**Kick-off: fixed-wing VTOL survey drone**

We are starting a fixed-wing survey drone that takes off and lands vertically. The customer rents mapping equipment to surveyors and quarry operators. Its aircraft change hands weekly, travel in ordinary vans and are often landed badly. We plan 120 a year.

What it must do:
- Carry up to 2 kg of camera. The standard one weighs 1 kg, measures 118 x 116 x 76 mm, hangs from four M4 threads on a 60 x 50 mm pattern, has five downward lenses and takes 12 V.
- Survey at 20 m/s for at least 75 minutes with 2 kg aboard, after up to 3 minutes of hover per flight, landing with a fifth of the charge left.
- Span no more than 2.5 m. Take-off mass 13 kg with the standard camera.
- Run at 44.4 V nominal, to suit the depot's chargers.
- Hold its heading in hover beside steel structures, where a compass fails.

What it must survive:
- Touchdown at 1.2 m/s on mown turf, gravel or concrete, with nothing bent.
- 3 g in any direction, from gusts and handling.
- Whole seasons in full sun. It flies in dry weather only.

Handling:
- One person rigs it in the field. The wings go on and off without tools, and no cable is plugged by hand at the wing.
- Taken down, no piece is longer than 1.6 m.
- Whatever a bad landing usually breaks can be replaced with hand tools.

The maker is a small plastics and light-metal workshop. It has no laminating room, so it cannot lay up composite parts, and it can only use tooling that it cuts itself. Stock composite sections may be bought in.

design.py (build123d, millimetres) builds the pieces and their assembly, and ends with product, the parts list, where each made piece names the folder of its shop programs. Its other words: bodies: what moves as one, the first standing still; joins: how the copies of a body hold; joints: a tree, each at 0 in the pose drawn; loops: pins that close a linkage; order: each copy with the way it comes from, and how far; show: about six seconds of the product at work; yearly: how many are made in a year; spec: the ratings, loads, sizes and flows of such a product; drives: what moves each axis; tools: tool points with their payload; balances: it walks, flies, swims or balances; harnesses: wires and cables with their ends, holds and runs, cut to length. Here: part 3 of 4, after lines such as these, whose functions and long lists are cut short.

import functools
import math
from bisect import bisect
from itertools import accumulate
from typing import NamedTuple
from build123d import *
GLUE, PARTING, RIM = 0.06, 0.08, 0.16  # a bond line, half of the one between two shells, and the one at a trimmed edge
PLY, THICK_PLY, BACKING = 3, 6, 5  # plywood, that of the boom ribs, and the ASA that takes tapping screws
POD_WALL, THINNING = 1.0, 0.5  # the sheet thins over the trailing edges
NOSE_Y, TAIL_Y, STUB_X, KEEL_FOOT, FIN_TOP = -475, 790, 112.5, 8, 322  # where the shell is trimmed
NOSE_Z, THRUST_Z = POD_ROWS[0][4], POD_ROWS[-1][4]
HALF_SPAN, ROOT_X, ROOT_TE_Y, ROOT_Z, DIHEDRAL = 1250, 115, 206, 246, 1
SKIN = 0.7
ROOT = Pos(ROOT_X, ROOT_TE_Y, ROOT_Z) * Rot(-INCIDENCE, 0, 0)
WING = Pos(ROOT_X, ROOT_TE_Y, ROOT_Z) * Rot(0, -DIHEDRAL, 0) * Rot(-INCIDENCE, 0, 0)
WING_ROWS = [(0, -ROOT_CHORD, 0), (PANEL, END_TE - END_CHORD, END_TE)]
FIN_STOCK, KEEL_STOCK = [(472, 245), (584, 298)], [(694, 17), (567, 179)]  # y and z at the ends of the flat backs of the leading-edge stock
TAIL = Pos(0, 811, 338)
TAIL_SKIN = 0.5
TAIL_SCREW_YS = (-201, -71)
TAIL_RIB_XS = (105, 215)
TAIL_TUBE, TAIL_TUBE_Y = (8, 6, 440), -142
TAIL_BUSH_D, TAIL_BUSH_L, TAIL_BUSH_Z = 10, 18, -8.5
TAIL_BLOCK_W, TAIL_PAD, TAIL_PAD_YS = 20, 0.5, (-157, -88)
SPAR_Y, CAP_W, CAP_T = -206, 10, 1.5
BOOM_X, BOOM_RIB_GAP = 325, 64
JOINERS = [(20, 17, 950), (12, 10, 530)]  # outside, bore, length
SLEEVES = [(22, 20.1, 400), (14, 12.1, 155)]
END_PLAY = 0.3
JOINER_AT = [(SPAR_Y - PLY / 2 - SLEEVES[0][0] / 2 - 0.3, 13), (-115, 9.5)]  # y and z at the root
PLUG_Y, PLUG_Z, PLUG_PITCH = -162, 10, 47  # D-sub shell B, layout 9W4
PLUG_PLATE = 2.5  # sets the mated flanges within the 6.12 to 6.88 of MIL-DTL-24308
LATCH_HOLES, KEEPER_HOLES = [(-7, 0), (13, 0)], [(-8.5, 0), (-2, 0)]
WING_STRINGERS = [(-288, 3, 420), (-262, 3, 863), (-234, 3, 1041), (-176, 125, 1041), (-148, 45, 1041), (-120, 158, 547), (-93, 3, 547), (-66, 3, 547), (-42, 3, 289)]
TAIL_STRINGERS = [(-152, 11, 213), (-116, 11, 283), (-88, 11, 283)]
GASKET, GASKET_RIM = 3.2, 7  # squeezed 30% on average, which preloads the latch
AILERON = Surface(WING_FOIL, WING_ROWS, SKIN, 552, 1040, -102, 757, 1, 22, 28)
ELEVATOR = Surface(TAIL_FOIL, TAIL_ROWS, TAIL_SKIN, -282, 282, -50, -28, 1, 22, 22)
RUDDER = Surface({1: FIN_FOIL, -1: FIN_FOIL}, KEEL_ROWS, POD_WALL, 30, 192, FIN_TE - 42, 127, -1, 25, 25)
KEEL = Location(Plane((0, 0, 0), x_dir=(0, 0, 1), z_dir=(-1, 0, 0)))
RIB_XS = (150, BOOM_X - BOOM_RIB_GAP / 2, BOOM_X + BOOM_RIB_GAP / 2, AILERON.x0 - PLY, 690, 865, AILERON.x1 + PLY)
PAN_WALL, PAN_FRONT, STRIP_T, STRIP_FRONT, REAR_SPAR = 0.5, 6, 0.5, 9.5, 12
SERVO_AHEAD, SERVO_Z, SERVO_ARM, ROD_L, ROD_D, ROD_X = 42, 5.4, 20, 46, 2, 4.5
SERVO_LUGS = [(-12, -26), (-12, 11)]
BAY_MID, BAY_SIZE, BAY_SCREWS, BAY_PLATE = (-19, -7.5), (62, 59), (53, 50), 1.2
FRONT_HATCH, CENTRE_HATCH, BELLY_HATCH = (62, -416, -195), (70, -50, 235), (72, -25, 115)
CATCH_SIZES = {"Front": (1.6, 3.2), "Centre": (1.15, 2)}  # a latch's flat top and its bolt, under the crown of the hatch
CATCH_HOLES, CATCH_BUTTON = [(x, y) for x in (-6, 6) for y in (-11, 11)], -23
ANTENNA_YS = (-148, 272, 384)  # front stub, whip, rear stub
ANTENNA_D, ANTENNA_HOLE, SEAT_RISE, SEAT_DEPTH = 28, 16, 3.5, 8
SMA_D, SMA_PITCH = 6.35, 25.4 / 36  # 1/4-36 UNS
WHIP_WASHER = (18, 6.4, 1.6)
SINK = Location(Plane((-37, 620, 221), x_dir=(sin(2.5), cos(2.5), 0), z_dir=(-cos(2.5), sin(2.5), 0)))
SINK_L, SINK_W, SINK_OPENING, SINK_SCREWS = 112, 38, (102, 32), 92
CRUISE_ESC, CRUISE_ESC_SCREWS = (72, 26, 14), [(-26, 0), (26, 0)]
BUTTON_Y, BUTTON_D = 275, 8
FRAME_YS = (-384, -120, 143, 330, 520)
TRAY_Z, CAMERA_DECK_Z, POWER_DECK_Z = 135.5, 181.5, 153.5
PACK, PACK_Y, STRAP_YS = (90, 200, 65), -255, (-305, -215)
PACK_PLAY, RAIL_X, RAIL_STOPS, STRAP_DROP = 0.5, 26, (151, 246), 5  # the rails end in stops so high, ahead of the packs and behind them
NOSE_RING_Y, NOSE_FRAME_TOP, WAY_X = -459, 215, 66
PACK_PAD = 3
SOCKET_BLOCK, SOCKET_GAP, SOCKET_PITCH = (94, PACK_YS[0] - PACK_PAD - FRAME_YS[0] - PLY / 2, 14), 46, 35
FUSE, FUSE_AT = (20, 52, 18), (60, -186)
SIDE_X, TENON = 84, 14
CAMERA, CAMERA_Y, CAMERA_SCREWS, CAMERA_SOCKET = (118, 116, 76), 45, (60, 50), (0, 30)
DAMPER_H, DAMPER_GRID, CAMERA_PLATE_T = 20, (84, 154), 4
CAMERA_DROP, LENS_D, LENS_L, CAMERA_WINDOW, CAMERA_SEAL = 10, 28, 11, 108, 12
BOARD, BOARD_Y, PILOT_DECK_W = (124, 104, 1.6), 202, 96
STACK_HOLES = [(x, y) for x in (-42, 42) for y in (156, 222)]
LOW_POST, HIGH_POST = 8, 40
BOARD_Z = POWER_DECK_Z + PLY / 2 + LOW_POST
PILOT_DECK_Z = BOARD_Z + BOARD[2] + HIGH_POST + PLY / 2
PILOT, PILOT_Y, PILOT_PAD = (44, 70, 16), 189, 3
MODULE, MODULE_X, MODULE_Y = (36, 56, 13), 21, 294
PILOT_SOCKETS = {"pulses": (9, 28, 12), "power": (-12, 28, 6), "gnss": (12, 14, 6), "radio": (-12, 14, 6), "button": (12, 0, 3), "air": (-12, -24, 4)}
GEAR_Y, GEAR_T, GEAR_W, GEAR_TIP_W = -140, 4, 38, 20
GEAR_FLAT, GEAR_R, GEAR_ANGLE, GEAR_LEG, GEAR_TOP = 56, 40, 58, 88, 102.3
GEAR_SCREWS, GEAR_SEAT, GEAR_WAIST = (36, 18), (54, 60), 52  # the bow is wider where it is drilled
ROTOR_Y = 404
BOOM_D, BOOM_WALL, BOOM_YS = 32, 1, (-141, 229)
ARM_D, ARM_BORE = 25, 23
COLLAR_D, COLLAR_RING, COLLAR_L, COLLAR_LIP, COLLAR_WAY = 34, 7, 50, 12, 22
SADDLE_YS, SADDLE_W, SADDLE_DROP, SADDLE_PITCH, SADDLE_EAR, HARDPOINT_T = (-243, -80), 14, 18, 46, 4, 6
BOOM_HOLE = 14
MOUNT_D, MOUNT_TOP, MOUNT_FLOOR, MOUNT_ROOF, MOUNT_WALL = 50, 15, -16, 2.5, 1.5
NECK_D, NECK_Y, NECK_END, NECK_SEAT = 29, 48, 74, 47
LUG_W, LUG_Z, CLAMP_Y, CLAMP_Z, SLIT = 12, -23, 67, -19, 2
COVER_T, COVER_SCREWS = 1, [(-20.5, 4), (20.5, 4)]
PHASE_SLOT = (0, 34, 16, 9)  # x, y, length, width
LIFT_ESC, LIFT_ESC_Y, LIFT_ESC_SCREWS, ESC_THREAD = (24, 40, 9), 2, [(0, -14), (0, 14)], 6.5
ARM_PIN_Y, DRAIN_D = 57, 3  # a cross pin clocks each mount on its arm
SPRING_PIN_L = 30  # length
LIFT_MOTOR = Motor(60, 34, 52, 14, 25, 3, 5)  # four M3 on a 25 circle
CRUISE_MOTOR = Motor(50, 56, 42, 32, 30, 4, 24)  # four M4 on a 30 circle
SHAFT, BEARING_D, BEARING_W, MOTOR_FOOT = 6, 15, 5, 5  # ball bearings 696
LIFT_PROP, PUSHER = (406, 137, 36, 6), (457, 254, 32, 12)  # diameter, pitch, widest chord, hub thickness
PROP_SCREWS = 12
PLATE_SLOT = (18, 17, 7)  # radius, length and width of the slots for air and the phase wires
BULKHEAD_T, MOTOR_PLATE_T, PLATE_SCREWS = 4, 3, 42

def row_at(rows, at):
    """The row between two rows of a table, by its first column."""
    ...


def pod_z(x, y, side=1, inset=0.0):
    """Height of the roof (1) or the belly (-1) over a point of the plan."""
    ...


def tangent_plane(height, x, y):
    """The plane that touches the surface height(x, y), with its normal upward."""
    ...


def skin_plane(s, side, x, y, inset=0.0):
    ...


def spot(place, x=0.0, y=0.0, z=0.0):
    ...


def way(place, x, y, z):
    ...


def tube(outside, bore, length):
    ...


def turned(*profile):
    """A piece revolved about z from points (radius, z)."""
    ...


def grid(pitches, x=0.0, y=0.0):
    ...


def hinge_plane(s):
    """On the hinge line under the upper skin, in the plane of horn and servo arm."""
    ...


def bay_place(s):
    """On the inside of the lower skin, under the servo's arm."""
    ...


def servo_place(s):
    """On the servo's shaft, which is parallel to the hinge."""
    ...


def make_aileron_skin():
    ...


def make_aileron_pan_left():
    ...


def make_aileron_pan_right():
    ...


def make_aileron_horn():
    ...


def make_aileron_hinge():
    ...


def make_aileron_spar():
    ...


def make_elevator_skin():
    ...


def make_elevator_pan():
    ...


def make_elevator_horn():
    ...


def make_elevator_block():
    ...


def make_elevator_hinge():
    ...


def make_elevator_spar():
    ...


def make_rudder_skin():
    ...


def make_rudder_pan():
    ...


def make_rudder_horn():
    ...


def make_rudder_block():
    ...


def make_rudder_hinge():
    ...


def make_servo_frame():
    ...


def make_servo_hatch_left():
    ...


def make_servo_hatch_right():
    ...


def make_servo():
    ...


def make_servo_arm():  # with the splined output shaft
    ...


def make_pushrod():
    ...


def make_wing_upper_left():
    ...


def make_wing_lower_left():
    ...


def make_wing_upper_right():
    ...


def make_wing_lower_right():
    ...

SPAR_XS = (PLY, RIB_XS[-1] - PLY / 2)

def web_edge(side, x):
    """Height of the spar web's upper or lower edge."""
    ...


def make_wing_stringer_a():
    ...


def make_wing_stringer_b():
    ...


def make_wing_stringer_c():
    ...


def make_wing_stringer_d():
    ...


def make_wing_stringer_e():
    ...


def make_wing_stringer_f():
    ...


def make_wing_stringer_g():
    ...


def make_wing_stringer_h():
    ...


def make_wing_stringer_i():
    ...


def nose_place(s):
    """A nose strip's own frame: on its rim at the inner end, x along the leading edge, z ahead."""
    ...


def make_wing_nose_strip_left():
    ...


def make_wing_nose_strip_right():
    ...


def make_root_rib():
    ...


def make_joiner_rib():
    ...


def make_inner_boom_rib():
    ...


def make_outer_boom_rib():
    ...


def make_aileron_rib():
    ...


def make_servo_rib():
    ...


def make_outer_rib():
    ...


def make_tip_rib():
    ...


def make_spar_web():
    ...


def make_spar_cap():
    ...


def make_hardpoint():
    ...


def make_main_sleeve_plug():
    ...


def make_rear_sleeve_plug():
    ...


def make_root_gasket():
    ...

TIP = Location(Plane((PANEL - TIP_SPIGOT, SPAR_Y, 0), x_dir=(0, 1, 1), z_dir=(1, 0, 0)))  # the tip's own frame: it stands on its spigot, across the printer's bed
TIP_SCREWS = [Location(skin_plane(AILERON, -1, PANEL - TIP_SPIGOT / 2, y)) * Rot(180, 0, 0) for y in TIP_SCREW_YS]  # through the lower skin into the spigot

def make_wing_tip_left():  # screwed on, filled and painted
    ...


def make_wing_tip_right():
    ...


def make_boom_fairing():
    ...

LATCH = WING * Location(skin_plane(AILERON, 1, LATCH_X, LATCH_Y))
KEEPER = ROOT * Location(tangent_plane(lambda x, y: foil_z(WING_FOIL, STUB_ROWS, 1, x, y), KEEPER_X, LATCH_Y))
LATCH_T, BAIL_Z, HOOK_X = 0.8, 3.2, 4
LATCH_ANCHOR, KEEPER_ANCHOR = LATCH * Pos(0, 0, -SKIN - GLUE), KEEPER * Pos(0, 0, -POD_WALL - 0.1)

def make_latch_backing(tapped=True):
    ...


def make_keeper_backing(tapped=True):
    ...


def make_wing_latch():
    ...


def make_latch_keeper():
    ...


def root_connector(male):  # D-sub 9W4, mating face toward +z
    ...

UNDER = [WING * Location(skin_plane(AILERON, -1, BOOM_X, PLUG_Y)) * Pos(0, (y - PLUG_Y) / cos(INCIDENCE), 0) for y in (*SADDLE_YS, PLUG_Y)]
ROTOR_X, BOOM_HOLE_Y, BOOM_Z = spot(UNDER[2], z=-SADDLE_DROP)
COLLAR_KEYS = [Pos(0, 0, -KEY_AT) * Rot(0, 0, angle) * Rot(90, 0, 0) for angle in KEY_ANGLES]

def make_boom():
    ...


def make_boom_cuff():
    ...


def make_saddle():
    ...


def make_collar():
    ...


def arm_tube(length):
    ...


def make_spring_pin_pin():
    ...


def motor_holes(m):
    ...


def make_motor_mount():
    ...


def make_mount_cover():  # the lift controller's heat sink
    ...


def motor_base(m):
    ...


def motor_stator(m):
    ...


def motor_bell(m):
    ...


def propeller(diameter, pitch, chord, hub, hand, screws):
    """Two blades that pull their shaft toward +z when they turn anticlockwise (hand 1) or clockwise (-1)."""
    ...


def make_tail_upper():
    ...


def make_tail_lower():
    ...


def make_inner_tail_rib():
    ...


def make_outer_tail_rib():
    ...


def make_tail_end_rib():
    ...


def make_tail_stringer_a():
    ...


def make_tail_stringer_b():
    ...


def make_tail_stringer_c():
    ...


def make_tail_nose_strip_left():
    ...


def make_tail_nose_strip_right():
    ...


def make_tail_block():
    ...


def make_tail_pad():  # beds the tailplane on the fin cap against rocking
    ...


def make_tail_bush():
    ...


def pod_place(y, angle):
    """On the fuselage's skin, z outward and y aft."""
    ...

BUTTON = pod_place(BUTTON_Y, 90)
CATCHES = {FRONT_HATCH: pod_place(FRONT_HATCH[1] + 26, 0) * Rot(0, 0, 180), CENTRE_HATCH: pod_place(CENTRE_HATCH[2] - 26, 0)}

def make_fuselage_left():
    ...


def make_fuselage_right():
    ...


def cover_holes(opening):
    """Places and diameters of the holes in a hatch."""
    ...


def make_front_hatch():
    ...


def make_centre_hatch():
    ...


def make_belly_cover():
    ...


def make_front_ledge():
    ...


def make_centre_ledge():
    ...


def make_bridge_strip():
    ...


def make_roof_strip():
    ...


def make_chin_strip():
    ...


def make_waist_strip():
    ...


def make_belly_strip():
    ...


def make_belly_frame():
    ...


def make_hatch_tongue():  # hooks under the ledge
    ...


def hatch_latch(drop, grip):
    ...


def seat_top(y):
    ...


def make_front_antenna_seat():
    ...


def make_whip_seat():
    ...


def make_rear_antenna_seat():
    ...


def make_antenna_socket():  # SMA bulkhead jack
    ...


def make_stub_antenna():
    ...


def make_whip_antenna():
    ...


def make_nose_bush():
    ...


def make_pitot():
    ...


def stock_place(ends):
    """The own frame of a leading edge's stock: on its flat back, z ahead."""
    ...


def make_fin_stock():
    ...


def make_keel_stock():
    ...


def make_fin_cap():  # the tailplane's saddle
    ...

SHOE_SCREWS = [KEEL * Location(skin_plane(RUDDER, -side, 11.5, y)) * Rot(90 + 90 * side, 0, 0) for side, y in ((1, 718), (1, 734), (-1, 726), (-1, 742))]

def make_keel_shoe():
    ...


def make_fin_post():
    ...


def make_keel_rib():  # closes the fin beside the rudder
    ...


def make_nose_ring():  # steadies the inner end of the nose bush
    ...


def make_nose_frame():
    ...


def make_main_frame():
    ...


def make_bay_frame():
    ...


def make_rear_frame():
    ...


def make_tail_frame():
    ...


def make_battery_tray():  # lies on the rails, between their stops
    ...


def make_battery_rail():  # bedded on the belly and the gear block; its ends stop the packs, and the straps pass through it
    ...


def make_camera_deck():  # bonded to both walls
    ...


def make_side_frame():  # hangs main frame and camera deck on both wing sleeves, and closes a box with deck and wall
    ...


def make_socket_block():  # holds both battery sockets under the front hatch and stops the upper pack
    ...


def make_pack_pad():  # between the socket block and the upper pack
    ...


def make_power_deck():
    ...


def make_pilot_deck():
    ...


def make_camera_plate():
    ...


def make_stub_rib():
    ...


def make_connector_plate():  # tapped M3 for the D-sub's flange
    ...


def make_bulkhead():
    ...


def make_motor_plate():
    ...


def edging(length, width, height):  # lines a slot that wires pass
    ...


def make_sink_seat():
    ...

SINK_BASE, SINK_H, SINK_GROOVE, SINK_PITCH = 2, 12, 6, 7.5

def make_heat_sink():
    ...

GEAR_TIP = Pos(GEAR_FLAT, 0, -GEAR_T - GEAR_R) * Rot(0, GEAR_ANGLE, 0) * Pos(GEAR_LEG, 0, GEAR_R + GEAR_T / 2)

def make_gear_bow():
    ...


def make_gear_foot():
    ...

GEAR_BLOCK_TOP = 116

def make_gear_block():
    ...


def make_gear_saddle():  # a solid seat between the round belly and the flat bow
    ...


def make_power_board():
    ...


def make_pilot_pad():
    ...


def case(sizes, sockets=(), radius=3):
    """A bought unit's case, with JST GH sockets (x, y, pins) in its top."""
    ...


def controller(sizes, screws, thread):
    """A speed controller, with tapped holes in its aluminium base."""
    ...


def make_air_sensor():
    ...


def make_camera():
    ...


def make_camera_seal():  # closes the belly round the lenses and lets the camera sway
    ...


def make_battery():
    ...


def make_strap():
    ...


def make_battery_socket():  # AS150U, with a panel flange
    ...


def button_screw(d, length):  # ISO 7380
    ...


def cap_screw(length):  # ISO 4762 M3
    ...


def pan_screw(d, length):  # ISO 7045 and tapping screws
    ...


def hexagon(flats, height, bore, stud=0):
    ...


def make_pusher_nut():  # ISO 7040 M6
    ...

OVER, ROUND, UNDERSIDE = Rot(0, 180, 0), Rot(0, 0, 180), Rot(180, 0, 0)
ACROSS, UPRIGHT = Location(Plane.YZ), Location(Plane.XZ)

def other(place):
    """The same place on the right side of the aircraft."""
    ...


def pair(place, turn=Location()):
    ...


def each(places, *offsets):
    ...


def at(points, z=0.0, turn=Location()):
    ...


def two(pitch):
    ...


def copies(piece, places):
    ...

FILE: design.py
def on_surfaces(frame_of):
    """A frame at the left aileron, the right aileron, the elevator and the rudder."""
    return [*pair(WING * frame_of(AILERON)), TAIL * frame_of(ELEVATOR), KEEL * frame_of(RUDDER)]


def handed(places, turn):
    return [place * turn if hand < 0 else place for place, hand in zip(places, HANDS)]


def in_bays(points, z, turn=Location()):
    return [bay * Pos(hand * x, y, z) * turn for bay, hand in zip(BAYS, HANDS) for x, y in points]


def rib_places(x):
    return pair(WING * Pos(x, 0, 0) * ACROSS, OVER)


def stringer_places(place, row):
    return pair(place * Pos(0, row[0]) * UPRIGHT, OVER)


def cap_place(side):
    return WING * Location(tangent_plane(lambda x, y: web_edge(side, x) + side * CAP_T / 2, sum(SPAR_XS) / 2, SPAR_Y))


def joiner_place(k, x):
    return Pos(x - ROOT_X, 0, 0) * ROOT * Pos(0, *JOINER_AT[k]) * ACROSS


def catch_screws(catch):
    drop = lambda p: pod_z(p.X, p.Y) - p.Z
    return [catch * Pos(x, y, drop(spot(catch, x, y)) + 0.1) for x, y in CATCH_HOLES]


SURFACES, HANDS = [AILERON, AILERON, ELEVATOR, RUDDER], [AILERON.hand, -AILERON.hand, ELEVATOR.hand, RUDDER.hand]
HINGES, BAYS, SERVOS = on_surfaces(lambda s: Location(hinge_plane(s))), on_surfaces(bay_place), on_surfaces(servo_place)
RODS = handed(each(SERVOS, Pos(0, 0, -SERVO_ARM)), OVER)
CORNERS = [(1, -1), (1, 1), (-1, -1), (-1, 1)]  # front left, rear left, front right, rear right
MOUNTS = [Pos(x * ROTOR_X, y * ROTOR_Y, BOOM_Z) * Rot(0, 0, 180 * (y > 0)) for x, y in CORNERS]
COLLARS = [Pos(x * ROTOR_X, BOOM_YS[y > 0], BOOM_Z) * Rot(0, 0, 180 * (y > 0)) * UPRIGHT for x, y in CORNERS]
ARM_IN = COLLAR_L - COLLAR_RING - COLLAR_LIP
ARM_LENGTHS = [ROTOR_Y - NECK_SEAT - abs(y) + ARM_IN for y in BOOM_YS]
MOTORS = each(MOUNTS, Pos(0, 0, MOUNT_TOP))
LIFT_ESCS = each(MOUNTS, Pos(0, LIFT_ESC_Y, MOUNT_FLOOR))
BELLS = [motor * Rot(0, 0, 35 * x * y) for motor, (x, y) in zip(MOTORS, CORNERS)]
PROPS = each(BELLS, Pos(0, 0, LIFT_MOTOR.height))
CRUISE = Pos(0, TAIL_Y + RIM + MOTOR_PLATE_T, THRUST_Z) * Rot(-90, 0, 0)
HUB = CRUISE * Pos(0, 0, CRUISE_MOTOR.height) * Rot(0, 0, -45)
SADDLES = [*UNDER[:2], *map(other, UNDER[:2])]
LATCHES, KEEPERS = pair(LATCH, ROUND), pair(KEEPER, ROUND)
ROOT_PLUGS = pair(WING * Pos(0, PLUG_Y, PLUG_Z) * ACROSS * OVER)

ROOT_SOCKETS = pair(ROOT * Pos(STUB_X - ROOT_X - PLY - PLUG_PLATE, PLUG_Y, PLUG_Z) * ACROSS)
SEATS = [seat_top(y) for y in ANTENNA_YS]
TONGUES = each([pod_place(FRONT_HATCH[2] - 14, 0), pod_place(CENTRE_HATCH[1] + 14, 0) * ROUND], Pos(0, 0, -POD_WALL - RIM))
TAIL_BUSHES = each([TAIL], *at([(0, y) for y in TAIL_SCREW_YS], TAIL_BUSH_Z))
NOSE = Pos(0, NOSE_Y - RIM, NOSE_Z) * UPRIGHT
GEAR = Pos(0, GEAR_Y, GEAR_TOP)
PACKS = [Pos(0, PACK_Y, TRAY_Z + PLY / 2 + (k + 0.5) * PACK[2]) * turn for k, turn in enumerate((OVER, Location()))]  # one lead to each side
SOCKETS = Pos(0, FRAME_YS[0] + (PLY + SOCKET_BLOCK[1]) / 2, NOSE_FRAME_TOP)
PACK_SOCKETS = each([SOCKETS], *at(two(SOCKET_GAP)))
MAIN_FUSE = Pos(*FUSE_AT, TRAY_Z + PLY / 2)
DAMPERS = at(grid(DAMPER_GRID, 0, CAMERA_Y), CAMERA_DECK_Z + PLY / 2)
DAMPER_FACES = each(DAMPERS, Pos(0, 0, -PLY) * UNDERSIDE) + each(DAMPERS, Pos(0, 0, DAMPER_H + CAMERA_PLATE_T))
CAMERA_TOP = Pos(0, CAMERA_Y, CAMERA_DECK_Z + PLY / 2 + DAMPER_H - CAMERA_DROP)
AUTOPILOT = Pos(0, PILOT_Y, PILOT_DECK_Z + PLY / 2 + PILOT_PAD)
RECEIVER, RADIO = at([(MODULE_X, MODULE_Y), (-MODULE_X, MODULE_Y)], POWER_DECK_Z + PLY / 2)
MODULE_SOCKET = (0, -20, 6)
AIR_SENSOR = Pos(0, FRAME_YS[0] - PLY / 2 - 5, NOSE_Z - 32)

if __name__ == "__main__":
    tapping = pan_screw(2.2, 6.5)
    assembly = Compound(children=[
        Location() * make_fuselage_left(),  # Fuselage left-1
        Location() * make_fuselage_right(),  # Fuselage right-1
        Location() * make_front_hatch(),  # Front hatch-1
        Location() * make_centre_hatch(),  # Centre hatch-1
        Location() * make_belly_cover(),  # Belly cover-1
        Location() * make_front_ledge(),  # Front ledge-1
        Location() * make_centre_ledge(),  # Centre ledge-1
        Location() * make_belly_frame(),  # Belly frame-1
        Location() * make_bridge_strip(),  # Bridge strip-1
        Location() * make_roof_strip(),  # Roof strip-1
        Location() * make_chin_strip(),  # Chin strip-1
        Location() * make_waist_strip(),  # Waist strip-1
        Location() * make_belly_strip(),  # Belly strip-1
        *copies(tapping, [place * Pos(0, 0, RIM + 0.1) for place, _ in cover_holes(BELLY_HATCH)[:4]]),  # Belly screw
        *copies(make_hatch_tongue(), TONGUES),  # Hatch tongue
        CATCHES[FRONT_HATCH] * hatch_latch(*CATCH_SIZES["Front"]),  # Front hatch latch-1
        CATCHES[CENTRE_HATCH] * hatch_latch(*CATCH_SIZES["Centre"]),  # Centre hatch latch-1
        *copies(pan_screw(2, 6), [place for catch in CATCHES.values() for place in catch_screws(catch)]),  # Hatch latch screw
        Pos(0, NOSE_RING_Y) * UPRIGHT * make_nose_ring(),  # Nose ring-1
        Pos(0, FRAME_YS[0]) * UPRIGHT * make_nose_frame(),  # Nose frame-1
        Pos(0, FRAME_YS[1]) * UPRIGHT * make_main_frame(),  # Main frame-1
        Pos(0, FRAME_YS[2]) * UPRIGHT * make_bay_frame(),  # Bay frame-1
        Pos(0, FRAME_YS[3]) * UPRIGHT * make_rear_frame(),  # Rear frame-1
        Pos(0, FRAME_YS[4]) * UPRIGHT * make_tail_frame(),  # Tail frame-1
        Pos(0, TAIL_Y + RIM - BULKHEAD_T / 2) * UPRIGHT * make_bulkhead(),  # Bulkhead-1
        Pos(0, 0, TRAY_Z) * make_battery_tray(),  # Battery tray-1
        Pos(0, 0, CAMERA_DECK_Z) * make_camera_deck(),  # Camera deck-1
        *copies(make_side_frame(), at(two(-2 * SIDE_X), 0, ACROSS)),  # Side frame
        *copies(make_battery_rail(), at(two(-2 * RAIL_X), 0, ACROSS)),  # Battery rail
        Pos(0, 0, POWER_DECK_Z) * make_power_deck(),  # Power deck-1
        Pos(0, 0, PILOT_DECK_Z) * make_pilot_deck(),  # Pilot deck-1
        KEEL * Pos(0, RUDDER.hinge_y - REAR_SPAR) * UPRIGHT * make_fin_post(),  # Fin post-1
        *copies(make_keel_rib(), [KEEL * Pos(x, 0) * ACROSS for x in (RUDDER.x0 - 2, RUDDER.x1 + 2)]),  # Keel rib
        Location() * make_keel_shoe(),  # Keel shoe-1
        *copies(tapping, SHOE_SCREWS),  # Shoe screw
        Location() * make_fin_cap(),  # Fin cap-1
        stock_place(FIN_STOCK) * make_fin_stock(),  # Fin stock-1
        stock_place(KEEL_STOCK) * make_keel_stock(),  # Keel stock-1
        *copies(tube(5, 4, 8).mirror(Plane.XY), TAIL_BUSHES + at(grid(GEAR_SCREWS, 0, GEAR_Y), GEAR_BLOCK_TOP)),  # Insert
        *copies(make_stub_rib(), pair(ROOT * Pos(STUB_X - ROOT_X - PLY / 2, 0) * ACROSS, OVER)),  # Stub rib
        *copies(make_connector_plate(), each(ROOT_SOCKETS, Pos(0, 0, PLUG_PLATE / 2)) + each(ROOT_PLUGS, Pos(0, 0, -PLY - PLUG_PLATE / 2))),  # Connector plate
        *copies(root_connector(False), ROOT_SOCKETS),  # Root socket
        *copies(root_connector(True), ROOT_PLUGS),  # Root plug
        *copies(button_screw(3, 5), each(each(ROOT_SOCKETS, OVER), *at(two(PLUG_PITCH), 1))),  # Root socket screw
        *copies(button_screw(3, 8), each(ROOT_PLUGS, *at(two(PLUG_PITCH), 1))),  # Root plug screw
        joiner_place(0, -STUB_X) * tube(*SLEEVES[0][:2], 2 * STUB_X),  # Main centre sleeve-1
        joiner_place(1, -STUB_X) * tube(*SLEEVES[1][:2], 2 * STUB_X),  # Rear centre sleeve-1
        joiner_place(0, -JOINERS[0][2] / 2) * tube(*JOINERS[0]),  # Main joiner-1
        joiner_place(1, -JOINERS[1][2] / 2) * tube(*JOINERS[1]),  # Rear joiner-1
        *copies(make_latch_keeper(), KEEPERS),  # Latch keeper
        *copies(make_keeper_backing(), pair(KEEPER_ANCHOR * UPRIGHT, OVER)),  # Keeper backing
        *copies(button_screw(3, 8), each(KEEPERS, *at(KEEPER_HOLES, LATCH_T))),  # Keeper screw
        GEAR * make_gear_bow(),  # Gear bow-1
        GEAR * make_gear_saddle(),  # Gear saddle-1
        Location() * make_gear_block(),  # Gear block-1
        *copies(make_gear_foot(), pair(GEAR * GEAR_TIP, ROUND)),  # Gear foot
        *copies(button_screw(4, 16), each([GEAR], *at(grid(GEAR_SCREWS), -GEAR_T, UNDERSIDE))),  # Gear screw
        NOSE * make_nose_bush(),  # Nose bush-1
        NOSE * make_pitot(),  # Pitot-1
        SEATS[0] * make_front_antenna_seat(),  # Front antenna seat-1
        SEATS[1] * make_whip_seat(),  # Whip seat-1
        SEATS[2] * make_rear_antenna_seat(),  # Rear antenna seat-1
        *copies(make_antenna_socket(), SEATS),  # Antenna socket
        *copies(make_stub_antenna(), SEATS[::2]),  # Stub antenna
        SEATS[1] * tube(*WHIP_WASHER),  # Whip washer-1
        SEATS[1] * Pos(0, 0, WHIP_WASHER[2]) * make_whip_antenna(),  # Whip antenna-1
        BUTTON * turned((0, -12), (BUTTON_D / 2 - 0.1, -12), (BUTTON_D / 2 - 0.1, 0), (7.5, 0), (7.5, 1.2), (3.2, 1.6), (3.2, 3), (0, 3)),  # Arming button-1

        WING * make_wing_upper_left(),  # Wing upper left-1
        WING * make_wing_lower_left(),  # Wing lower left-1
        other(WING) * make_wing_upper_right(),  # Wing upper right-1
        other(WING) * make_wing_lower_right(),  # Wing lower right-1
        WING * TIP * make_wing_tip_left(),  # Wing tip left-1
        other(WING * TIP) * make_wing_tip_right(),  # Wing tip right-1
        *copies(tapping, [*each([WING], *TIP_SCREWS), *map(other, each([WING], *TIP_SCREWS))]),  # Tip screw
        *copies(make_spar_web(), pair(WING * Pos(0, SPAR_Y) * UPRIGHT, OVER)),  # Spar web
        *copies(make_spar_cap(), pair(cap_place(-1)) + pair(cap_place(1))),  # Spar cap
        *copies(make_wing_stringer_a(), stringer_places(WING, WING_STRINGERS[0])),  # Wing stringer A
        *copies(make_wing_stringer_b(), stringer_places(WING, WING_STRINGERS[1])),  # Wing stringer B
        *copies(make_wing_stringer_c(), stringer_places(WING, WING_STRINGERS[2])),  # Wing stringer C
        *copies(make_wing_stringer_d(), stringer_places(WING, WING_STRINGERS[3])),  # Wing stringer D
        *copies(make_wing_stringer_e(), stringer_places(WING, WING_STRINGERS[4])),  # Wing stringer E
        *copies(make_wing_stringer_f(), stringer_places(WING, WING_STRINGERS[5])),  # Wing stringer F
        *copies(make_wing_stringer_g(), stringer_places(WING, WING_STRINGERS[6])),  # Wing stringer G
        *copies(make_wing_stringer_h(), stringer_places(WING, WING_STRINGERS[7])),  # Wing stringer H
        *copies(make_wing_stringer_i(), stringer_places(WING, WING_STRINGERS[8])),  # Wing stringer I
        WING * nose_place(AILERON)[0] * make_wing_nose_strip_left(),  # Wing nose strip left-1
        other(WING * nose_place(AILERON)[0]) * make_wing_nose_strip_right(),  # Wing nose strip right-1
        *copies(make_root_rib(), rib_places(PLY / 2)),  # Root rib
        *copies(make_joiner_rib(), rib_places(RIB_XS[0])),  # Joiner rib
        *copies(make_inner_boom_rib(), rib_places(RIB_XS[1])),  # Inner boom rib
        *copies(make_outer_boom_rib(), rib_places(RIB_XS[2])),  # Outer boom rib
        *copies(make_aileron_rib(), rib_places(RIB_XS[3])),  # Aileron rib
        *copies(make_servo_rib(), rib_places(RIB_XS[4])),  # Servo rib
        *copies(make_outer_rib(), rib_places(RIB_XS[5])),  # Outer rib
        *copies(make_tip_rib(), rib_places(RIB_XS[6])),  # Tip rib
        *copies(make_aileron_spar(), pair(WING * Pos(0, AILERON.hinge_y - REAR_SPAR) * UPRIGHT, OVER)),  # Aileron spar
        *copies(tube(*SLEEVES[0]), pair(joiner_place(0, ROOT_X))),  # Main wing sleeve
        *copies(tube(*SLEEVES[1]), pair(joiner_place(1, ROOT_X))),  # Rear wing sleeve
        *copies(make_main_sleeve_plug(), pair(joiner_place(0, JOINERS[0][2] / 2 + END_PLAY + PLY / 2))),  # Main sleeve plug
        *copies(make_rear_sleeve_plug(), pair(joiner_place(1, JOINERS[1][2] / 2 + END_PLAY + PLY / 2))),  # Rear sleeve plug
        *copies(make_hardpoint(), each(SADDLES, Pos(0, 0, SKIN + GLUE + HARDPOINT_T / 2))),  # Hardpoint
        *copies(make_root_gasket(), rib_places(-GASKET / 2)),  # Root gasket
        *copies(make_boom_fairing(), pair(WING * Location(skin_plane(AILERON, 1, BOOM_X, row_at(WING_ROWS, BOOM_X)[2])))),  # Boom fairing
        *copies(make_wing_latch(), LATCHES),  # Wing latch
        *copies(make_latch_backing(), pair(LATCH_ANCHOR * UPRIGHT, OVER)),  # Latch backing
        *copies(button_screw(3, 8), each(LATCHES, *at(LATCH_HOLES, LATCH_T))),  # Latch screw

        TAIL * make_tail_upper(),  # Tail upper-1
        TAIL * make_tail_lower(),  # Tail lower-1
        TAIL * Location(skin_plane(ELEVATOR, -1, 0, TAIL_PAD_YS[0])) * Pos(0, 0, -TAIL_PAD / 2) * make_tail_pad(),  # Tail pad-1
        TAIL * make_tail_block(),  # Tail block-1
        TAIL * Pos(-TAIL_TUBE[2] / 2, TAIL_TUBE_Y) * ACROSS * tube(*TAIL_TUBE),  # Tail spar-1
        TAIL * Pos(0, ELEVATOR.hinge_y - REAR_SPAR) * UPRIGHT * make_elevator_spar(),  # Elevator spar-1
        *copies(make_inner_tail_rib(), pair(TAIL * Pos(TAIL_RIB_XS[0], 0) * ACROSS, OVER)),  # Inner tail rib
        *copies(make_outer_tail_rib(), pair(TAIL * Pos(TAIL_RIB_XS[1], 0) * ACROSS, OVER)),  # Outer tail rib
        *copies(make_tail_end_rib(), pair(TAIL * Pos(ELEVATOR.x1 + PLY, 0) * ACROSS, OVER)),  # Tail end rib
        *copies(make_tail_stringer_a(), stringer_places(TAIL, TAIL_STRINGERS[0])),  # Tail stringer A
        *copies(make_tail_stringer_b(), stringer_places(TAIL, TAIL_STRINGERS[1])),  # Tail stringer B
        *copies(make_tail_stringer_c(), stringer_places(TAIL, TAIL_STRINGERS[2])),  # Tail stringer C
        TAIL * nose_place(ELEVATOR)[0] * make_tail_nose_strip_left(),  # Tail nose strip left-1
        other(TAIL * nose_place(ELEVATOR)[0]) * make_tail_nose_strip_right(),  # Tail nose strip right-1
        *copies(make_tail_bush(), TAIL_BUSHES),  # Tail bush
        *copies(button_screw(4, 25), each(TAIL_BUSHES, Pos(0, 0, TAIL_BUSH_L))),  # Tail screw

        *copies(make_aileron_skin(), pair(HINGES[0] * Pos(0, 0, SKIN / 2), OVER)),  # Aileron skin
        HINGES[0] * make_aileron_pan_left(),  # Aileron pan left-1
        HINGES[1] * make_aileron_pan_right(),  # Aileron pan right-1
        *copies(make_aileron_horn(), each(HINGES[:2], ACROSS)),  # Aileron horn
        *copies(make_aileron_hinge(), pair(HINGES[0] * Pos(0, 0, -STRIP_T / 2), OVER)),  # Aileron hinge
        HINGES[2] * Pos(0, 0, TAIL_SKIN / 2) * make_elevator_skin(),  # Elevator skin-1
        HINGES[2] * make_elevator_pan(),  # Elevator pan-1
        HINGES[2] * ACROSS * make_elevator_horn(),  # Elevator horn-1
        HINGES[2] * make_elevator_block(),  # Elevator block-1
        HINGES[2] * Pos(0, 0, -STRIP_T / 2) * make_elevator_hinge(),  # Elevator hinge-1
        HINGES[3] * Pos(0, 0, POD_WALL / 2) * make_rudder_skin(),  # Rudder skin-1
        HINGES[3] * make_rudder_pan(),  # Rudder pan-1
        HINGES[3] * ACROSS * make_rudder_horn(),  # Rudder horn-1
        HINGES[3] * make_rudder_block(),  # Rudder block-1
        HINGES[3] * Pos(0, 0, -STRIP_T / 2) * make_rudder_hinge(),  # Rudder hinge-1
        *copies(make_servo_frame(), in_bays([BAY_MID], BACKING / 2)),  # Servo frame
        *copies(make_servo_hatch_left(), BAYS[::2]),  # Servo hatch left
        *copies(make_servo_hatch_right(), BAYS[1::2]),  # Servo hatch right
        *copies(tapping, in_bays(grid(BAY_SCREWS, *BAY_MID), -BAY_PLATE, UNDERSIDE)),  # Servo hatch screw
        *copies(make_servo(), handed(SERVOS, OVER)),  # Servo
        *copies(make_servo_arm(), handed(SERVOS, ROUND)),  # Servo arm
        *copies(tapping, in_bays(SERVO_LUGS, SERVO_Z + 1)),  # Servo screw
        *copies(make_pushrod(), RODS),  # Pushrod
        *copies(tube(4.5, ROD_D - 0.09, 1.5), each(RODS, *at([(-2.7, 0), (-2.7, ROD_L)], 0, ACROSS))),  # Rod retainer

        *copies(make_boom(), at([(ROTOR_X, 0), (-ROTOR_X, 0)], BOOM_Z)),  # Boom
        *copies(make_boom_cuff(), at([(ROTOR_X, 0), (-ROTOR_X, 0)], BOOM_Z)),  # Boom cuff
        *copies(tube(BOOM_HOLE, BOOM_HOLE - 2, 7), at([(ROTOR_X, BOOM_HOLE_Y), (-ROTOR_X, BOOM_HOLE_Y)], BOOM_Z + 13)),  # Cable sleeve
        *copies(make_saddle(), each(SADDLES, Pos(0, 0, -SADDLE_DROP) * UPRIGHT)),  # Saddle
        *copies(button_screw(4, 12), each(SADDLES, *at(two(SADDLE_PITCH), -SADDLE_EAR, UNDERSIDE))),  # Saddle screw
        *copies(make_collar(), COLLARS),  # Collar
        *copies(button_screw(4, 5), each(COLLARS, *each(COLLAR_KEYS, Pos(0, 0, BOOM_D / 2)))),  # Key screw
        *copies(arm_tube(ARM_LENGTHS[0]), each(COLLARS[::2], Pos(0, 0, -ARM_IN))),  # Front arm
        *copies(arm_tube(ARM_LENGTHS[1]), each(COLLARS[1::2], Pos(0, 0, -ARM_IN))),  # Rear arm
        *copies(make_motor_mount(), MOUNTS),  # Motor mount
        *copies(edging(*PHASE_SLOT[2:], MOUNT_ROOF), each(MOTORS, Pos(PHASE_SLOT[:2]))),  # Mount grommet
        *copies(cap_screw(12), each(MOUNTS, Pos(LUG_W / 2, CLAMP_Y, CLAMP_Z) * ACROSS)),  # Clamp screw
        *copies(make_spring_pin_pin(), each(MOUNTS, Pos(SPRING_PIN_L / 2, ARM_PIN_Y) * ACROSS)),  # Arm pin
        *copies(make_mount_cover(), each(MOUNTS, Pos(0, 0, MOUNT_FLOOR - COVER_T / 2))),  # Mount cover
        *copies(button_screw(2.5, 6), each(MOUNTS, *at(COVER_SCREWS, MOUNT_FLOOR - COVER_T, UNDERSIDE))),  # Cover screw
        *copies(controller(LIFT_ESC, LIFT_ESC_SCREWS, 2.5), LIFT_ESCS),  # Lift controller
        *copies(button_screw(2.5, 6), each(LIFT_ESCS, *at(LIFT_ESC_SCREWS, -COVER_T, UNDERSIDE))),  # Lift controller screw
        *copies(motor_base(LIFT_MOTOR), MOTORS),  # Lift motor base
        *copies(motor_stator(LIFT_MOTOR), MOTORS),  # Lift motor stator
        *copies(tube(BEARING_D, SHAFT, BEARING_W), each(MOTORS, Pos(0, 0, 2), Pos(0, 0, LIFT_MOTOR.height - 10))),  # Lift motor bearing
        *copies(motor_bell(LIFT_MOTOR), BELLS),  # Lift motor bell
        *copies(cap_screw(6), each(MOTORS, *at(motor_holes(LIFT_MOTOR), -MOUNT_ROOF, UNDERSIDE))),  # Lift motor screw
        *copies(propeller(*LIFT_PROP, -1, True), PROPS[::3]),  # Clockwise propeller
        *copies(propeller(*LIFT_PROP, 1, True), PROPS[1:3]),  # Anticlockwise propeller
        *copies(button_screw(3, 10), each(PROPS, *at(two(PROP_SCREWS), LIFT_PROP[3]))),  # Propeller screw

        CRUISE * Pos(0, 0, -MOTOR_PLATE_T / 2) * make_motor_plate(),  # Motor plate-1
        CRUISE * Pos(-PLATE_SLOT[0], 0) * Rot(0, 0, 90) * edging(*PLATE_SLOT[1:], MOTOR_PLATE_T),  # Plate grommet-1
        *copies(cap_screw(8), each([CRUISE], *at(grid((PLATE_SCREWS,) * 2)))),  # Motor plate screw
        CRUISE * motor_base(CRUISE_MOTOR),  # Cruise motor base-1
        CRUISE * motor_stator(CRUISE_MOTOR),  # Cruise motor stator-1
        *copies(tube(BEARING_D, SHAFT, BEARING_W), each([CRUISE], Pos(0, 0, 2), Pos(0, 0, CRUISE_MOTOR.height - 10))),  # Cruise motor bearing
        CRUISE * motor_bell(CRUISE_MOTOR),  # Cruise motor bell-1
        *copies(button_screw(4, 8), each([CRUISE], *at(motor_holes(CRUISE_MOTOR), -MOTOR_PLATE_T, UNDERSIDE))),  # Cruise motor screw
        HUB * Pos(0, 0, PUSHER[3]) * UNDERSIDE * propeller(*PUSHER, 1, False),  # Pusher propeller-1
        HUB * Pos(0, 0, PUSHER[3]) * tube(12, 6.4, 1.6),  # Pusher washer-1
        HUB * Pos(0, 0, PUSHER[3] + 1.6) * make_pusher_nut(),  # Pusher nut-1
        SINK * make_sink_seat(),  # Sink seat-1
        SINK * make_heat_sink(),  # Heat sink-1
        SINK * UNDERSIDE * controller(CRUISE_ESC, CRUISE_ESC_SCREWS, 3),  # Cruise controller-1
        *copies(cap_screw(8), each([SINK], *at(CRUISE_ESC_SCREWS, SINK_BASE))),  # Cruise controller screw
        *copies(pan_screw(2.9, 9.5), each([SINK], *at(two(SINK_SCREWS), SINK_BASE))),  # Heat sink screw

        *copies(make_battery(), PACKS),  # Battery
        *copies(make_strap(), at([(0, y) for y in STRAP_YS], TRAY_Z + PACK[2] - STRAP_DROP / 2, UPRIGHT)),  # Strap
        *copies(make_battery_socket(), PACK_SOCKETS),  # Battery socket
        *copies(pan_screw(2.2, 9.5), each(PACK_SOCKETS, *at(two(SOCKET_PITCH), 2.5))),  # Battery socket screw
        SOCKETS * make_socket_block(),  # Socket block-1
        SOCKETS * Pos(0, (SOCKET_BLOCK[1] + PACK_PAD) / 2, -SOCKET_BLOCK[2] / 2) * UPRIGHT * make_pack_pad(),  # Pack pad-1
        MAIN_FUSE * case(FUSE),  # Main fuse-1
        *copies(tube(15, 4, DAMPER_H), DAMPERS),  # Damper
        *copies(tube(9, 4.3, 0.8), DAMPER_FACES),  # Damper washer
        *copies(button_screw(4, 8), each(DAMPER_FACES, Pos(0, 0, 0.8))),  # Damper screw
        CAMERA_TOP * Pos(0, 0, CAMERA_DROP + CAMERA_PLATE_T / 2) * make_camera_plate(),  # Camera plate-1
        CAMERA_TOP * Pos(0, 0, -CAMERA[2]) * make_camera(),  # Camera-1
        CAMERA_TOP * Pos(0, 0, -CAMERA[2] - CAMERA_SEAL / 2) * make_camera_seal(),  # Camera seal-1
        *copies(tube(8, 4.3, CAMERA_DROP), each([CAMERA_TOP], *at(grid(CAMERA_SCREWS)))),  # Camera spacer
        *copies(button_screw(4, 20), each([CAMERA_TOP], *at(grid(CAMERA_SCREWS), CAMERA_DROP + CAMERA_PLATE_T))),  # Camera screw
        Pos(0, BOARD_Y, BOARD_Z) * make_power_board(),  # Power board-1
        *copies(hexagon(5.5, LOW_POST, 3), at(STACK_HOLES, BOARD_Z - LOW_POST)),  # Low standoff
        *copies(hexagon(5.5, HIGH_POST, 3, 6), at(STACK_HOLES, BOARD_Z + BOARD[2])),  # High standoff
        *copies(button_screw(3, 6), at(STACK_HOLES, POWER_DECK_Z - PLY / 2, UNDERSIDE) + at(STACK_HOLES, PILOT_DECK_Z + PLY / 2)),  # Standoff screw
        AUTOPILOT * Pos(0, 0, -PILOT_PAD / 2) * make_pilot_pad(),  # Pilot pad-1
        AUTOPILOT * case(PILOT, PILOT_SOCKETS.values()),  # Autopilot-1
        RECEIVER * case(MODULE, [MODULE_SOCKET]),  # Satellite receiver-1
        RADIO * case(MODULE, [MODULE_SOCKET]),  # Radio-1
        AIR_SENSOR * make_air_sensor(),  # Airspeed sensor-1
    ])


# ---------------------------------------------------------------- pieces

def made(material, finish, *names, **more):
    return {name: {"folder": name.lower().replace(" ", "_"), "material": material, "finish": finish, **more} for name in names}


def bought(name, material, finish, grams, **more):
    return {"bought": name, "material": material, "finish": finish, "grams": grams, **more}


def standard(name, *pieces, finish="stainless steel"):
    return {piece: {"bought": name, "finish": finish} for piece in pieces}


def carbon_tube(outside, bore, length, more=""):
    grams = round(1.55e-3 * math.pi / 4 * (outside ** 2 - bore ** 2) * length)
    return bought(f"roll-wrapped carbon tube {outside} x {bore:.0f}, cut to {length:.0f}{more}", "carbon fibre", "#2b2c30 plastic", grams)


def tapped(d, points, z0, z1, male=False):
    pitch = {2: 0.4, 2.5: 0.45, 3: 0.5, 4: 0.7, 6: 1, SMA_D: SMA_PITCH}[d]
    return [{"male": male, "d": d, "pitch": pitch, "from": [x, y, z0], "to": [x, y, z1]} for x, y in points]


def motor_pieces(kind, m, name, grams, bell_threads):
    return {f"{kind} motor base": bought(name, "aluminium", "black anodised", grams[0], threads=tapped(m.thread, motor_holes(m), 0, MOTOR_FOOT)),
            f"{kind} motor stator": bought(name, "copper on silicon steel", "copper", grams[1]),
            f"{kind} motor bearing": bought(name, "bearing steel", "steel", 4),
            f"{kind} motor bell": bought(name, "aluminium and steel", "#3a3b40 paint", grams[2], threads=bell_threads)}


WHITE, CENTRE = "#f2f5fa paint", [(0, 0)]
WING_RIBS = ["Root rib", "Joiner rib", "Inner boom rib", "Outer boom rib", "Aileron rib", "Servo rib", "Outer rib", "Tip rib"]
FRAMES = ["Nose ring", "Nose frame", "Main frame", "Bay frame", "Rear frame", "Tail frame"]
ANTENNA_SEATS = ["Front antenna seat", "Whip seat", "Rear antenna seat"]
JOINING_STRIPS = ["Bridge strip", "Roof strip", "Chin strip", "Waist strip", "Belly strip", "Fin stock", "Keel stock"]
WING_WEBS, TAIL_WEBS = [f"Wing stringer {letter}" for letter in "ABCDEFGHI"], [f"Tail stringer {letter}" for letter in "ABC"]
SERVO_NAME = "thin-wing hobby servo 30 x 10 x 35, metal gears 300:1, ball bearing, 6 V, 0.7 N m"

PIECES = {
    **made("ASA", WHITE, "Fuselage left", "Fuselage right", "Front hatch", "Centre hatch", "Belly cover", "Wing upper left", "Wing lower left", "Wing upper right",
           "Wing lower right", "Wing tip left", "Wing tip right", "Tail upper", "Tail lower", "Aileron skin", "Aileron pan left", "Aileron pan right", "Elevator skin",
           "Elevator pan", "Rudder skin", "Rudder pan", "Boom fairing"),
    **made("ASA", "white plastic", "Front ledge", "Centre ledge", "Belly frame", "Hatch tongue", "Keel shoe", "Fin cap", "Elevator block", "Rudder block", "Gear block",
           "Tail block", "Servo frame", "Servo hatch left", "Servo hatch right", "Socket block", *JOINING_STRIPS,
           "Wing nose strip left", "Wing nose strip right", "Tail nose strip left", "Tail nose strip right"),
    **made("foam", "#d8c98f plastic", *WING_WEBS, *TAIL_WEBS),  # rigid PVC core foam
    **made("ASA", "black plastic", *ANTENNA_SEATS, "Sink seat", "Gear saddle", "Boom cuff"),
    **made("plywood", "plywood", *FRAMES, *WING_RIBS, "Camera deck", "Power deck", "Pilot deck", "Camera plate", "Fin post", "Keel rib", "Stub rib", "Spar web",
           "Aileron spar", "Elevator spar", "Inner tail rib", "Outer tail rib", "Tail end rib", "Main sleeve plug", "Rear sleeve plug", "Side frame", "Battery rail"),
    **made("PC", "black plastic", "Battery tray"),
    **made("aluminium 6061-T6", "black anodised", "Bulkhead", "Hardpoint", "Tail bush", "Boom", "Saddle", "Motor mount", "Mount cover", "Motor plate", "Heat sink"),
    **made("aluminium 7075-T6", "black anodised", "Gear bow"),
    **made("aluminium 6061-T6", "aluminium", "Keeper backing", "Latch backing", "Connector plate", "Collar", "Nose bush", "Aileron horn", "Elevator horn", "Rudder horn"),
    **made("stainless steel 304", "stainless steel", "Pushrod"),  # hard-drawn wire
    **made("fabric", "#8a8574 fabric", "Aileron hinge", "Elevator hinge", "Rudder hinge"),  # aramid cloth, left dry along the hinge line
    **made("foam", "black foam", "Root gasket", "Pilot pad", "Pack pad", "Camera seal"),
    **made("rubber EPDM", "black rubber", "Tail pad", "Gear foot"),
    "Main joiner": carbon_tube(*JOINERS[0]), "Rear joiner": carbon_tube(*JOINERS[1]),
    "Main wing sleeve": carbon_tube(*SLEEVES[0]), "Rear wing sleeve": carbon_tube(*SLEEVES[1]),
    "Main centre sleeve": carbon_tube(*SLEEVES[0][:2], 2 * STUB_X), "Rear centre sleeve": carbon_tube(*SLEEVES[1][:2], 2 * STUB_X),
    "Front arm": carbon_tube(ARM_D, ARM_BORE, ARM_LENGTHS[0], ", cross-drilled"), "Rear arm": carbon_tube(ARM_D, ARM_BORE, ARM_LENGTHS[1], ", cross-drilled"),
    "Tail spar": carbon_tube(*TAIL_TUBE),
    "Spar cap": bought("pultruded carbon strip 10 x 1.5, cut to 1037", "carbon fibre", "#2b2c30 plastic", 24),
    **motor_pieces("Lift", LIFT_MOTOR, "brushless outrunner motor 5214, 260 KV, 44.4 V, 1500 W", (27, 105, 80),
                   tapped(3, two(PROP_SCREWS), LIFT_MOTOR.height, LIFT_MOTOR.height - 4.5)),
    **motor_pieces("Cruise", CRUISE_MOTOR, "brushless outrunner motor 4232, 230 KV, 44.4 V, 2200 W", (35, 215, 145),
                   tapped(6, CENTRE, CRUISE_MOTOR.height + 11, CRUISE_MOTOR.height + CRUISE_MOTOR.stud, True)),
    "Clockwise propeller": bought("carbon propeller 16 x 5.4, clockwise", "carbon fibre", "#303236 plastic", 28),
    "Anticlockwise propeller": bought("carbon propeller 16 x 5.4, anticlockwise", "carbon fibre", "#303236 plastic", 28),
    "Pusher propeller": bought("electric propeller 18 x 10", "glass-filled nylon", "#a9aaa6 plastic", 52),
    "Lift controller": bought("brushless speed controller 12S 60 A, with leads", "aluminium and FR4", "dark grey plastic", 22, threads=tapped(2.5, LIFT_ESC_SCREWS, 0, ESC_THREAD)),
    "Cruise controller": bought("brushless speed controller 12S 115 A, with leads", "aluminium and FR4", "dark grey plastic", 60, threads=tapped(3, CRUISE_ESC_SCREWS, 0, ESC_THREAD)),
    "Arm pin": bought("slotted spring pin ISO 8752 4 x 30, heavy duty, 11.24 kN", "spring steel", "oiled spring steel", 1.77),
    "Camera spacer": bought("aluminium round spacer M4 x 10, plain, outside 8", "aluminium", "aluminium", 1),
    "Servo": bought(SERVO_NAME, "aluminium", "#b02a24 paint", 25), "Servo arm": bought(SERVO_NAME, "steel and nylon", "black plastic", 2),
    "Rod retainer": bought("push-on retainer for a 2 mm rod", "spring steel", "steel", 0.1),
    "Wing latch": bought("low-profile over-centre toggle latch 65 x 15, 400 N", "stainless steel", "stainless steel", 12),
    "Latch keeper": bought("catch plate for a toggle latch, 16 wide", "stainless steel", "stainless steel", 2),
    **{f"{which} hatch latch": bought(f"push-button hatch latch with spring bolt, 28 x 17, grip {grip}", "nylon and steel", "dark grey plastic", 6,
                                      threads=tapped(2, CATCH_HOLES, -drop, -drop - 6)) for which, (drop, grip) in CATCH_SIZES.items()},
    "Root socket": bought("D-sub 9W4 panel socket, solder cups, 4 x 40 A and 5 x 5 A", "steel and PBT", "steel", 17),
    "Root plug": bought("D-sub 9W4 panel plug, solder cups, 4 x 40 A and 5 x 5 A", "steel and PBT", "steel", 17),
    "Cable sleeve": bought("rubber grommet sleeve 14 x 12 x 7", "rubber", "black rubber", 0.4),
    "Plate grommet": bought("rubber grommet edging for 3 mm sheet, cut to 42", "rubber", "black rubber", 0.1),
    "Mount grommet": bought("rubber grommet edging for 2.5 mm sheet, cut to 42", "rubber", "black rubber", 0.1),
    "Pitot": bought("pitot-static tube 8 x 115 with two hose barbs", "aluminium", "aluminium", 14),
    "Antenna socket": bought("SMA bulkhead jack with RG178 pigtail", "brass", "gold", 4, threads=tapped(SMA_D, CENTRE, -SEAT_DEPTH, 6, True)),
    "Stub antenna": bought("helical multi-band satellite antenna 28 x 56, SMA", "plastic", "#2c2e32 plastic", 19, threads=tapped(SMA_D, CENTRE, 0, 7)),
    "Whip antenna": bought("900 MHz whip antenna 215, SMA", "plastic", "black plastic", 22, threads=tapped(SMA_D, CENTRE, 0, 7)),
    "Whip washer": bought("large plain washer ISO 7093, 6.4 x 18 x 1.6", "stainless steel", "stainless steel", 2.8),
    "Arming button": bought("lit safety push button 3.3 V, with lead", "plastic", "red plastic", 3),
    "Battery": bought("lithium polymer battery pack 6S 22.2 V 25 Ah, with protection board, thermistor, handles and 16 mm2 AS150U lead", "lithium polymer", "#24406e plastic", 2520),
    "Strap": bought("hook-and-loop battery strap 20 x 600", "fabric", "black fabric", 11),
    "Battery socket": bought("AS150U panel socket, anti-spark", "nylon", "black plastic", 20),
    "Main fuse": bought("covered in-line holder with screw terminals for 16 mm2 and a MIDI fuse 100 A 58 V", "nylon and brass", "black plastic", 28),
    "Damper": bought("rubber buffer mount 15 x 20 M4, two tapped holes", "rubber on zinc steel plates", "black rubber", 8, threads=tapped(4, CENTRE, 0, 5) + tapped(4, CENTRE, DAMPER_H, DAMPER_H - 5)),
    "Camera": bought("five-lens mapping camera, 12 V 15 W", "aluminium and glass", "dark grey paint", 1000, threads=tapped(4, grid(CAMERA_SCREWS), CAMERA[2], CAMERA[2] - 9)),
    "Autopilot": bought("autopilot with inertial sensors and barometer, 5 V 3 W", "aluminium and FR4", "#d9701e paint", 55),
    "Satellite receiver": bought("two-antenna RTK satellite receiver, 5 V 1 W", "aluminium and FR4", "dark grey paint", 30),
    "Radio": bought("900 MHz telemetry and control radio, 5 V 4 W", "aluminium and FR4", "aluminium", 30),
    "Airspeed sensor": bought("differential pressure sensor, I2C, 5 V", "plastic", "black plastic", 6),
    "Low standoff": bought("brass spacer M3 x 8, tapped through", "brass", "brass", 1.4, threads=tapped(3, CENTRE, 0, LOW_POST)),
    "High standoff": bought("aluminium male-female standoff M3 x 40 + 6", "aluminium", "aluminium", 3, threads=tapped(3, CENTRE, 0, -6, True) + tapped(3, CENTRE, HIGH_POST, HIGH_POST - 8)),
    **made("FR4", "green", "Power board"),
    **standard("ISO7380 M3x5", "Root socket screw"), **standard("ISO7380 M3x8", "Root plug screw", "Keeper screw", "Latch screw"),
    **standard("TAPPING 2.2x9.5", "Battery socket screw"), **standard("ISO7089 M4", "Damper washer"),
    **standard("TAPPING 2.2x6.5", "Belly screw", "Servo screw", "Servo hatch screw", "Shoe screw", "Tip screw"),
    **standard("TAPPING 2.9x9.5", "Heat sink screw"), **standard("ISO7045 M2x6", "Hatch latch screw"), **standard("ISO7380 M4x5", "Key screw"),
    **standard("ISO7380 M2.5x6", "Cover screw", "Lift controller screw"), **standard("ISO7380 M3x6", "Standoff screw"), **standard("ISO7380 M3x10", "Propeller screw"),
    **standard("ISO7380 M4x8", "Cruise motor screw", "Damper screw"), **standard("ISO7380 M4x20", "Camera screw"),
    **standard("ISO7380 M4x12", "Saddle screw"), **standard("ISO7380 M4x16", "Gear screw"), **standard("ISO7380 M4x25", "Tail screw", finish="blackened steel"),
    **standard("ISO4762 M3x6", "Lift motor screw"), **standard("ISO4762 M3x8", "Motor plate screw", "Cruise controller screw"), **standard("ISO4762 M3x12", "Clamp screw"),
    **standard("ISO7089 M6", "Pusher washer"), **standard("ISO7040 M6", "Pusher nut"), **standard("INSERT M4x8", "Insert", finish="brass"),
}


# ---------------------------------------------------------------- bodies, joints and drives

def some(name, first, last=None):
    return [f"{name}-{k}" for k in range(first, (last or first) + 1)]


def lot(name, k, size):
    """The k-th set of so many copies."""
    return some(name, size * (k - 1) + 1, size * k)


ROTOR_NAMES = ["front left rotor", "rear left rotor", "front right rotor", "rear right rotor"]
PROP_COPIES = ["Clockwise propeller-1", "Anticlockwise propeller-1", "Anticlockwise propeller-2", "Clockwise propeller-2"]
ARM_COPIES = ["Front arm-1", "Rear arm-1", "Front arm-2", "Rear arm-2"]


class Control(NamedTuple):
    name: str
    skin: str
    pan: str
    horn: str
    hinge: str
    hatch: str
    upper: str
    lower: str
    lever: float  # horn over servo arm
    blocks: tuple = ()


CONTROLS = [
    Control("left aileron", "Aileron skin-1", "Aileron pan left-1", "Aileron horn-1", "Aileron hinge-1", "Servo hatch left-1", "Wing upper left-1", "Wing lower left-1", 1.45),
    Control("right aileron", "Aileron skin-2", "Aileron pan right-1", "Aileron horn-2", "Aileron hinge-2", "Servo hatch right-1", "Wing upper right-1", "Wing lower right-1", 1.45),
    Control("elevator", "Elevator skin-1", "Elevator pan-1", "Elevator horn-1", "Elevator hinge-1", "Servo hatch left-2", "Tail upper-1", "Tail lower-1", 1.15, ("Elevator block-1",)),
    Control("rudder", "Rudder skin-1", "Rudder pan-1", "Rudder horn-1", "Rudder hinge-1", "Servo hatch right-2", "Fuselage right-1", "Fuselage left-1", 1.1, ("Rudder block-1",)),
]
SERVO_RATED, SERVO_PEAK, SERVO_SPEED = 0.25, 0.7, 400

# Wings and top hatches unlatch and come off by hand; they are listed as flown, latched to the airframe
BODIES, JOINTS, LOOPS, DRIVES = {"airframe": []}, [], [], []
for k, name in enumerate(ROTOR_NAMES, 1):
    BODIES[name] = [f"Lift motor bell-{k}", PROP_COPIES[k - 1], *lot("Propeller screw", k, 2)]
    JOINTS.append({"name": name, "type": "hinge", "on": "airframe", "moves": name, "at": spot(PROPS[k - 1]), "axis": [0, 0, 1]})
    DRIVES.append({"joint": name, "by": [f"Lift motor base-{k}", f"Lift motor bell-{k}"], "rated": 0.7, "peak": 1.2, "speed": 9000 * 6})
BODIES["pusher"] = ["Cruise motor bell-1", "Pusher propeller-1", "Pusher washer-1", "Pusher nut-1"]
JOINTS.append({"name": "pusher", "type": "hinge", "on": "airframe", "moves": "pusher", "at": spot(HUB), "axis": [0, -1, 0]})
DRIVES.append({"joint": "pusher", "by": ["Cruise motor base-1", "Cruise motor bell-1"], "rated": 1, "peak": 2, "speed": 8500 * 6})
for k, (c, s, hinge, servo, rod) in enumerate(zip(CONTROLS, SURFACES, HINGES, SERVOS, RODS), 1):
    arm, link, axis = f"{c.name} servo", f"{c.name} rod", way(hinge, 1, 0, 0)
    BODIES.update({c.name: [c.skin, c.pan, c.horn, *c.blocks], arm: [f"Servo arm-{k}"], link: [f"Pushrod-{k}", *lot("Rod retainer", k, 2)]})
    JOINTS += [{"name": c.name, "type": "hinge", "on": "airframe", "moves": c.name, "at": spot(hinge, z=-STRIP_T / 2), "axis": axis, "range": [-s.down, s.up], "flexes": c.hinge},
               {"name": arm, "type": "hinge", "on": "airframe", "moves": arm, "at": spot(servo), "axis": axis},
               {"name": link, "type": "hinge", "on": arm, "moves": link, "at": spot(rod), "axis": axis}]
    LOOPS.append({"between": [link, c.name], "at": spot(rod, y=ROD_L), "axis": axis})
    DRIVES.append({"joint": c.name, "by": [f"Servo-{k}", f"Servo arm-{k}"], "rated": round(SERVO_RATED * c.lever, 2), "peak": round(SERVO_PEAK * c.lever, 2), "speed": round(SERVO_SPEED / c.lever)})


# ---------------------------------------------------------------- joins

def join(how, first, *others):
    return [[first, copy, how] for copy in others]


HALVES = ["Fuselage left-1", "Fuselage right-1"]
# Glue is epoxy on the structure; sleeves and connector plates cure with the joiners in and the connectors mated.
# Under receiver, radio, autopilot, airspeed sensor, fuse holder and camera seal it is double-sided tape, and round pitot and arming button silicone, so that they come off
# The controllers are screwed to their heat sinks on thermal paste, and silicone fills each mount's grommet round the phase wires
# The inserts are knurled and melted in, the rod retainers bite with teeth, and each machine screw in metal has threadlocker
JOINS = [
    *join("glue", *HALVES),
    *(j for half in HALVES for j in join("glue", half, *(f"{name}-1" for name in FRAMES + ANTENNA_SEATS + JOINING_STRIPS), "Camera deck-1", "Bulkhead-1", "Front ledge-1", "Centre ledge-1", "Belly frame-1",
                                         "Fin post-1", "Keel rib-1", "Keel rib-2", "Fin cap-1", "Gear block-1", "Gear saddle-1", "Nose bush-1")),
    *join("glue", "Battery tray-1", "Main fuse-1"), *join("glue", "Socket block-1", "Pack pad-1"),
    *join("glue", "Camera deck-1", "Main frame-1", "Bay frame-1"), *join("glue", "Fin cap-1", "Fin post-1", "Tail pad-1"),
    *join("glue", "Power deck-1", "Bay frame-1", "Rear frame-1", "Satellite receiver-1", "Radio-1"), *join("glue", "Gear block-1", "Main frame-1"),
    *join("press", "Fin cap-1", *some("Insert", 1, 2)), *join("press", "Gear block-1", *some("Insert", 3, 6)),
    *join("glue", "Gear bow-1", *some("Gear foot", 1, 2)), *join("glue", "Nose bush-1", "Nose ring-1", "Pitot-1"), *join("glue", "Nose frame-1", "Airspeed sensor-1", "Socket block-1"),
    *join("glue", HALVES[0], "Arming button-1"), *join("glue", HALVES[1], "Sink seat-1"), *join("glue", "Camera-1", "Camera seal-1"),
    *join("glue", "Pilot pad-1", "Pilot deck-1", "Autopilot-1"), *join("glue", "Motor plate-1", "Plate grommet-1"),
    *([f"{seat}-1", f"Antenna socket-{k}", "glue"] for k, seat in enumerate(ANTENNA_SEATS, 1)),
    *join("glue", "Front hatch-1", "Hatch tongue-1"), *join("glue", "Centre hatch-1", "Hatch tongue-2"),
    *join("snap", "Front hatch latch-1", "Front ledge-1"), *join("snap", "Centre hatch latch-1", "Centre ledge-1"),
    *(j for strap in some("Strap", 1, 2) for j in join("tie", strap, *some("Battery", 1, 2))),  # through the slots of tray and rails
    *join("glue", "Tail upper-1", "Tail lower-1"), *join("glue", "Tail block-1", *some("Tail bush", 1, 2)),
    *(j for host in ("Tail upper-1", "Tail lower-1", "Tail spar-1", "Elevator spar-1") for j in join("glue", host, "Tail block-1", *some("Inner tail rib", 1, 2), *some("Outer tail rib", 1, 2))),
    *(j for host in ("Tail upper-1", "Tail lower-1") for j in join("glue", host, "Elevator spar-1", *some("Tail end rib", 1, 2), "Tail nose strip left-1", "Tail nose strip right-1",
                                                                   *(copy for web in TAIL_WEBS for copy in some(web, 1, 2)))),
]
for k, c in enumerate(CONTROLS, 1):
    JOINS += [*join("glue", c.skin, c.pan, c.horn, c.hinge), *join("glue", c.pan, c.horn), *join("glue", c.upper, c.hinge), *join("glue", c.lower, f"Servo frame-{k}"),
              *join("press", f"Pushrod-{k}", *lot("Rod retainer", k, 2)), *(j for block in c.blocks for j in join("glue", block, c.skin, c.pan, c.horn))]
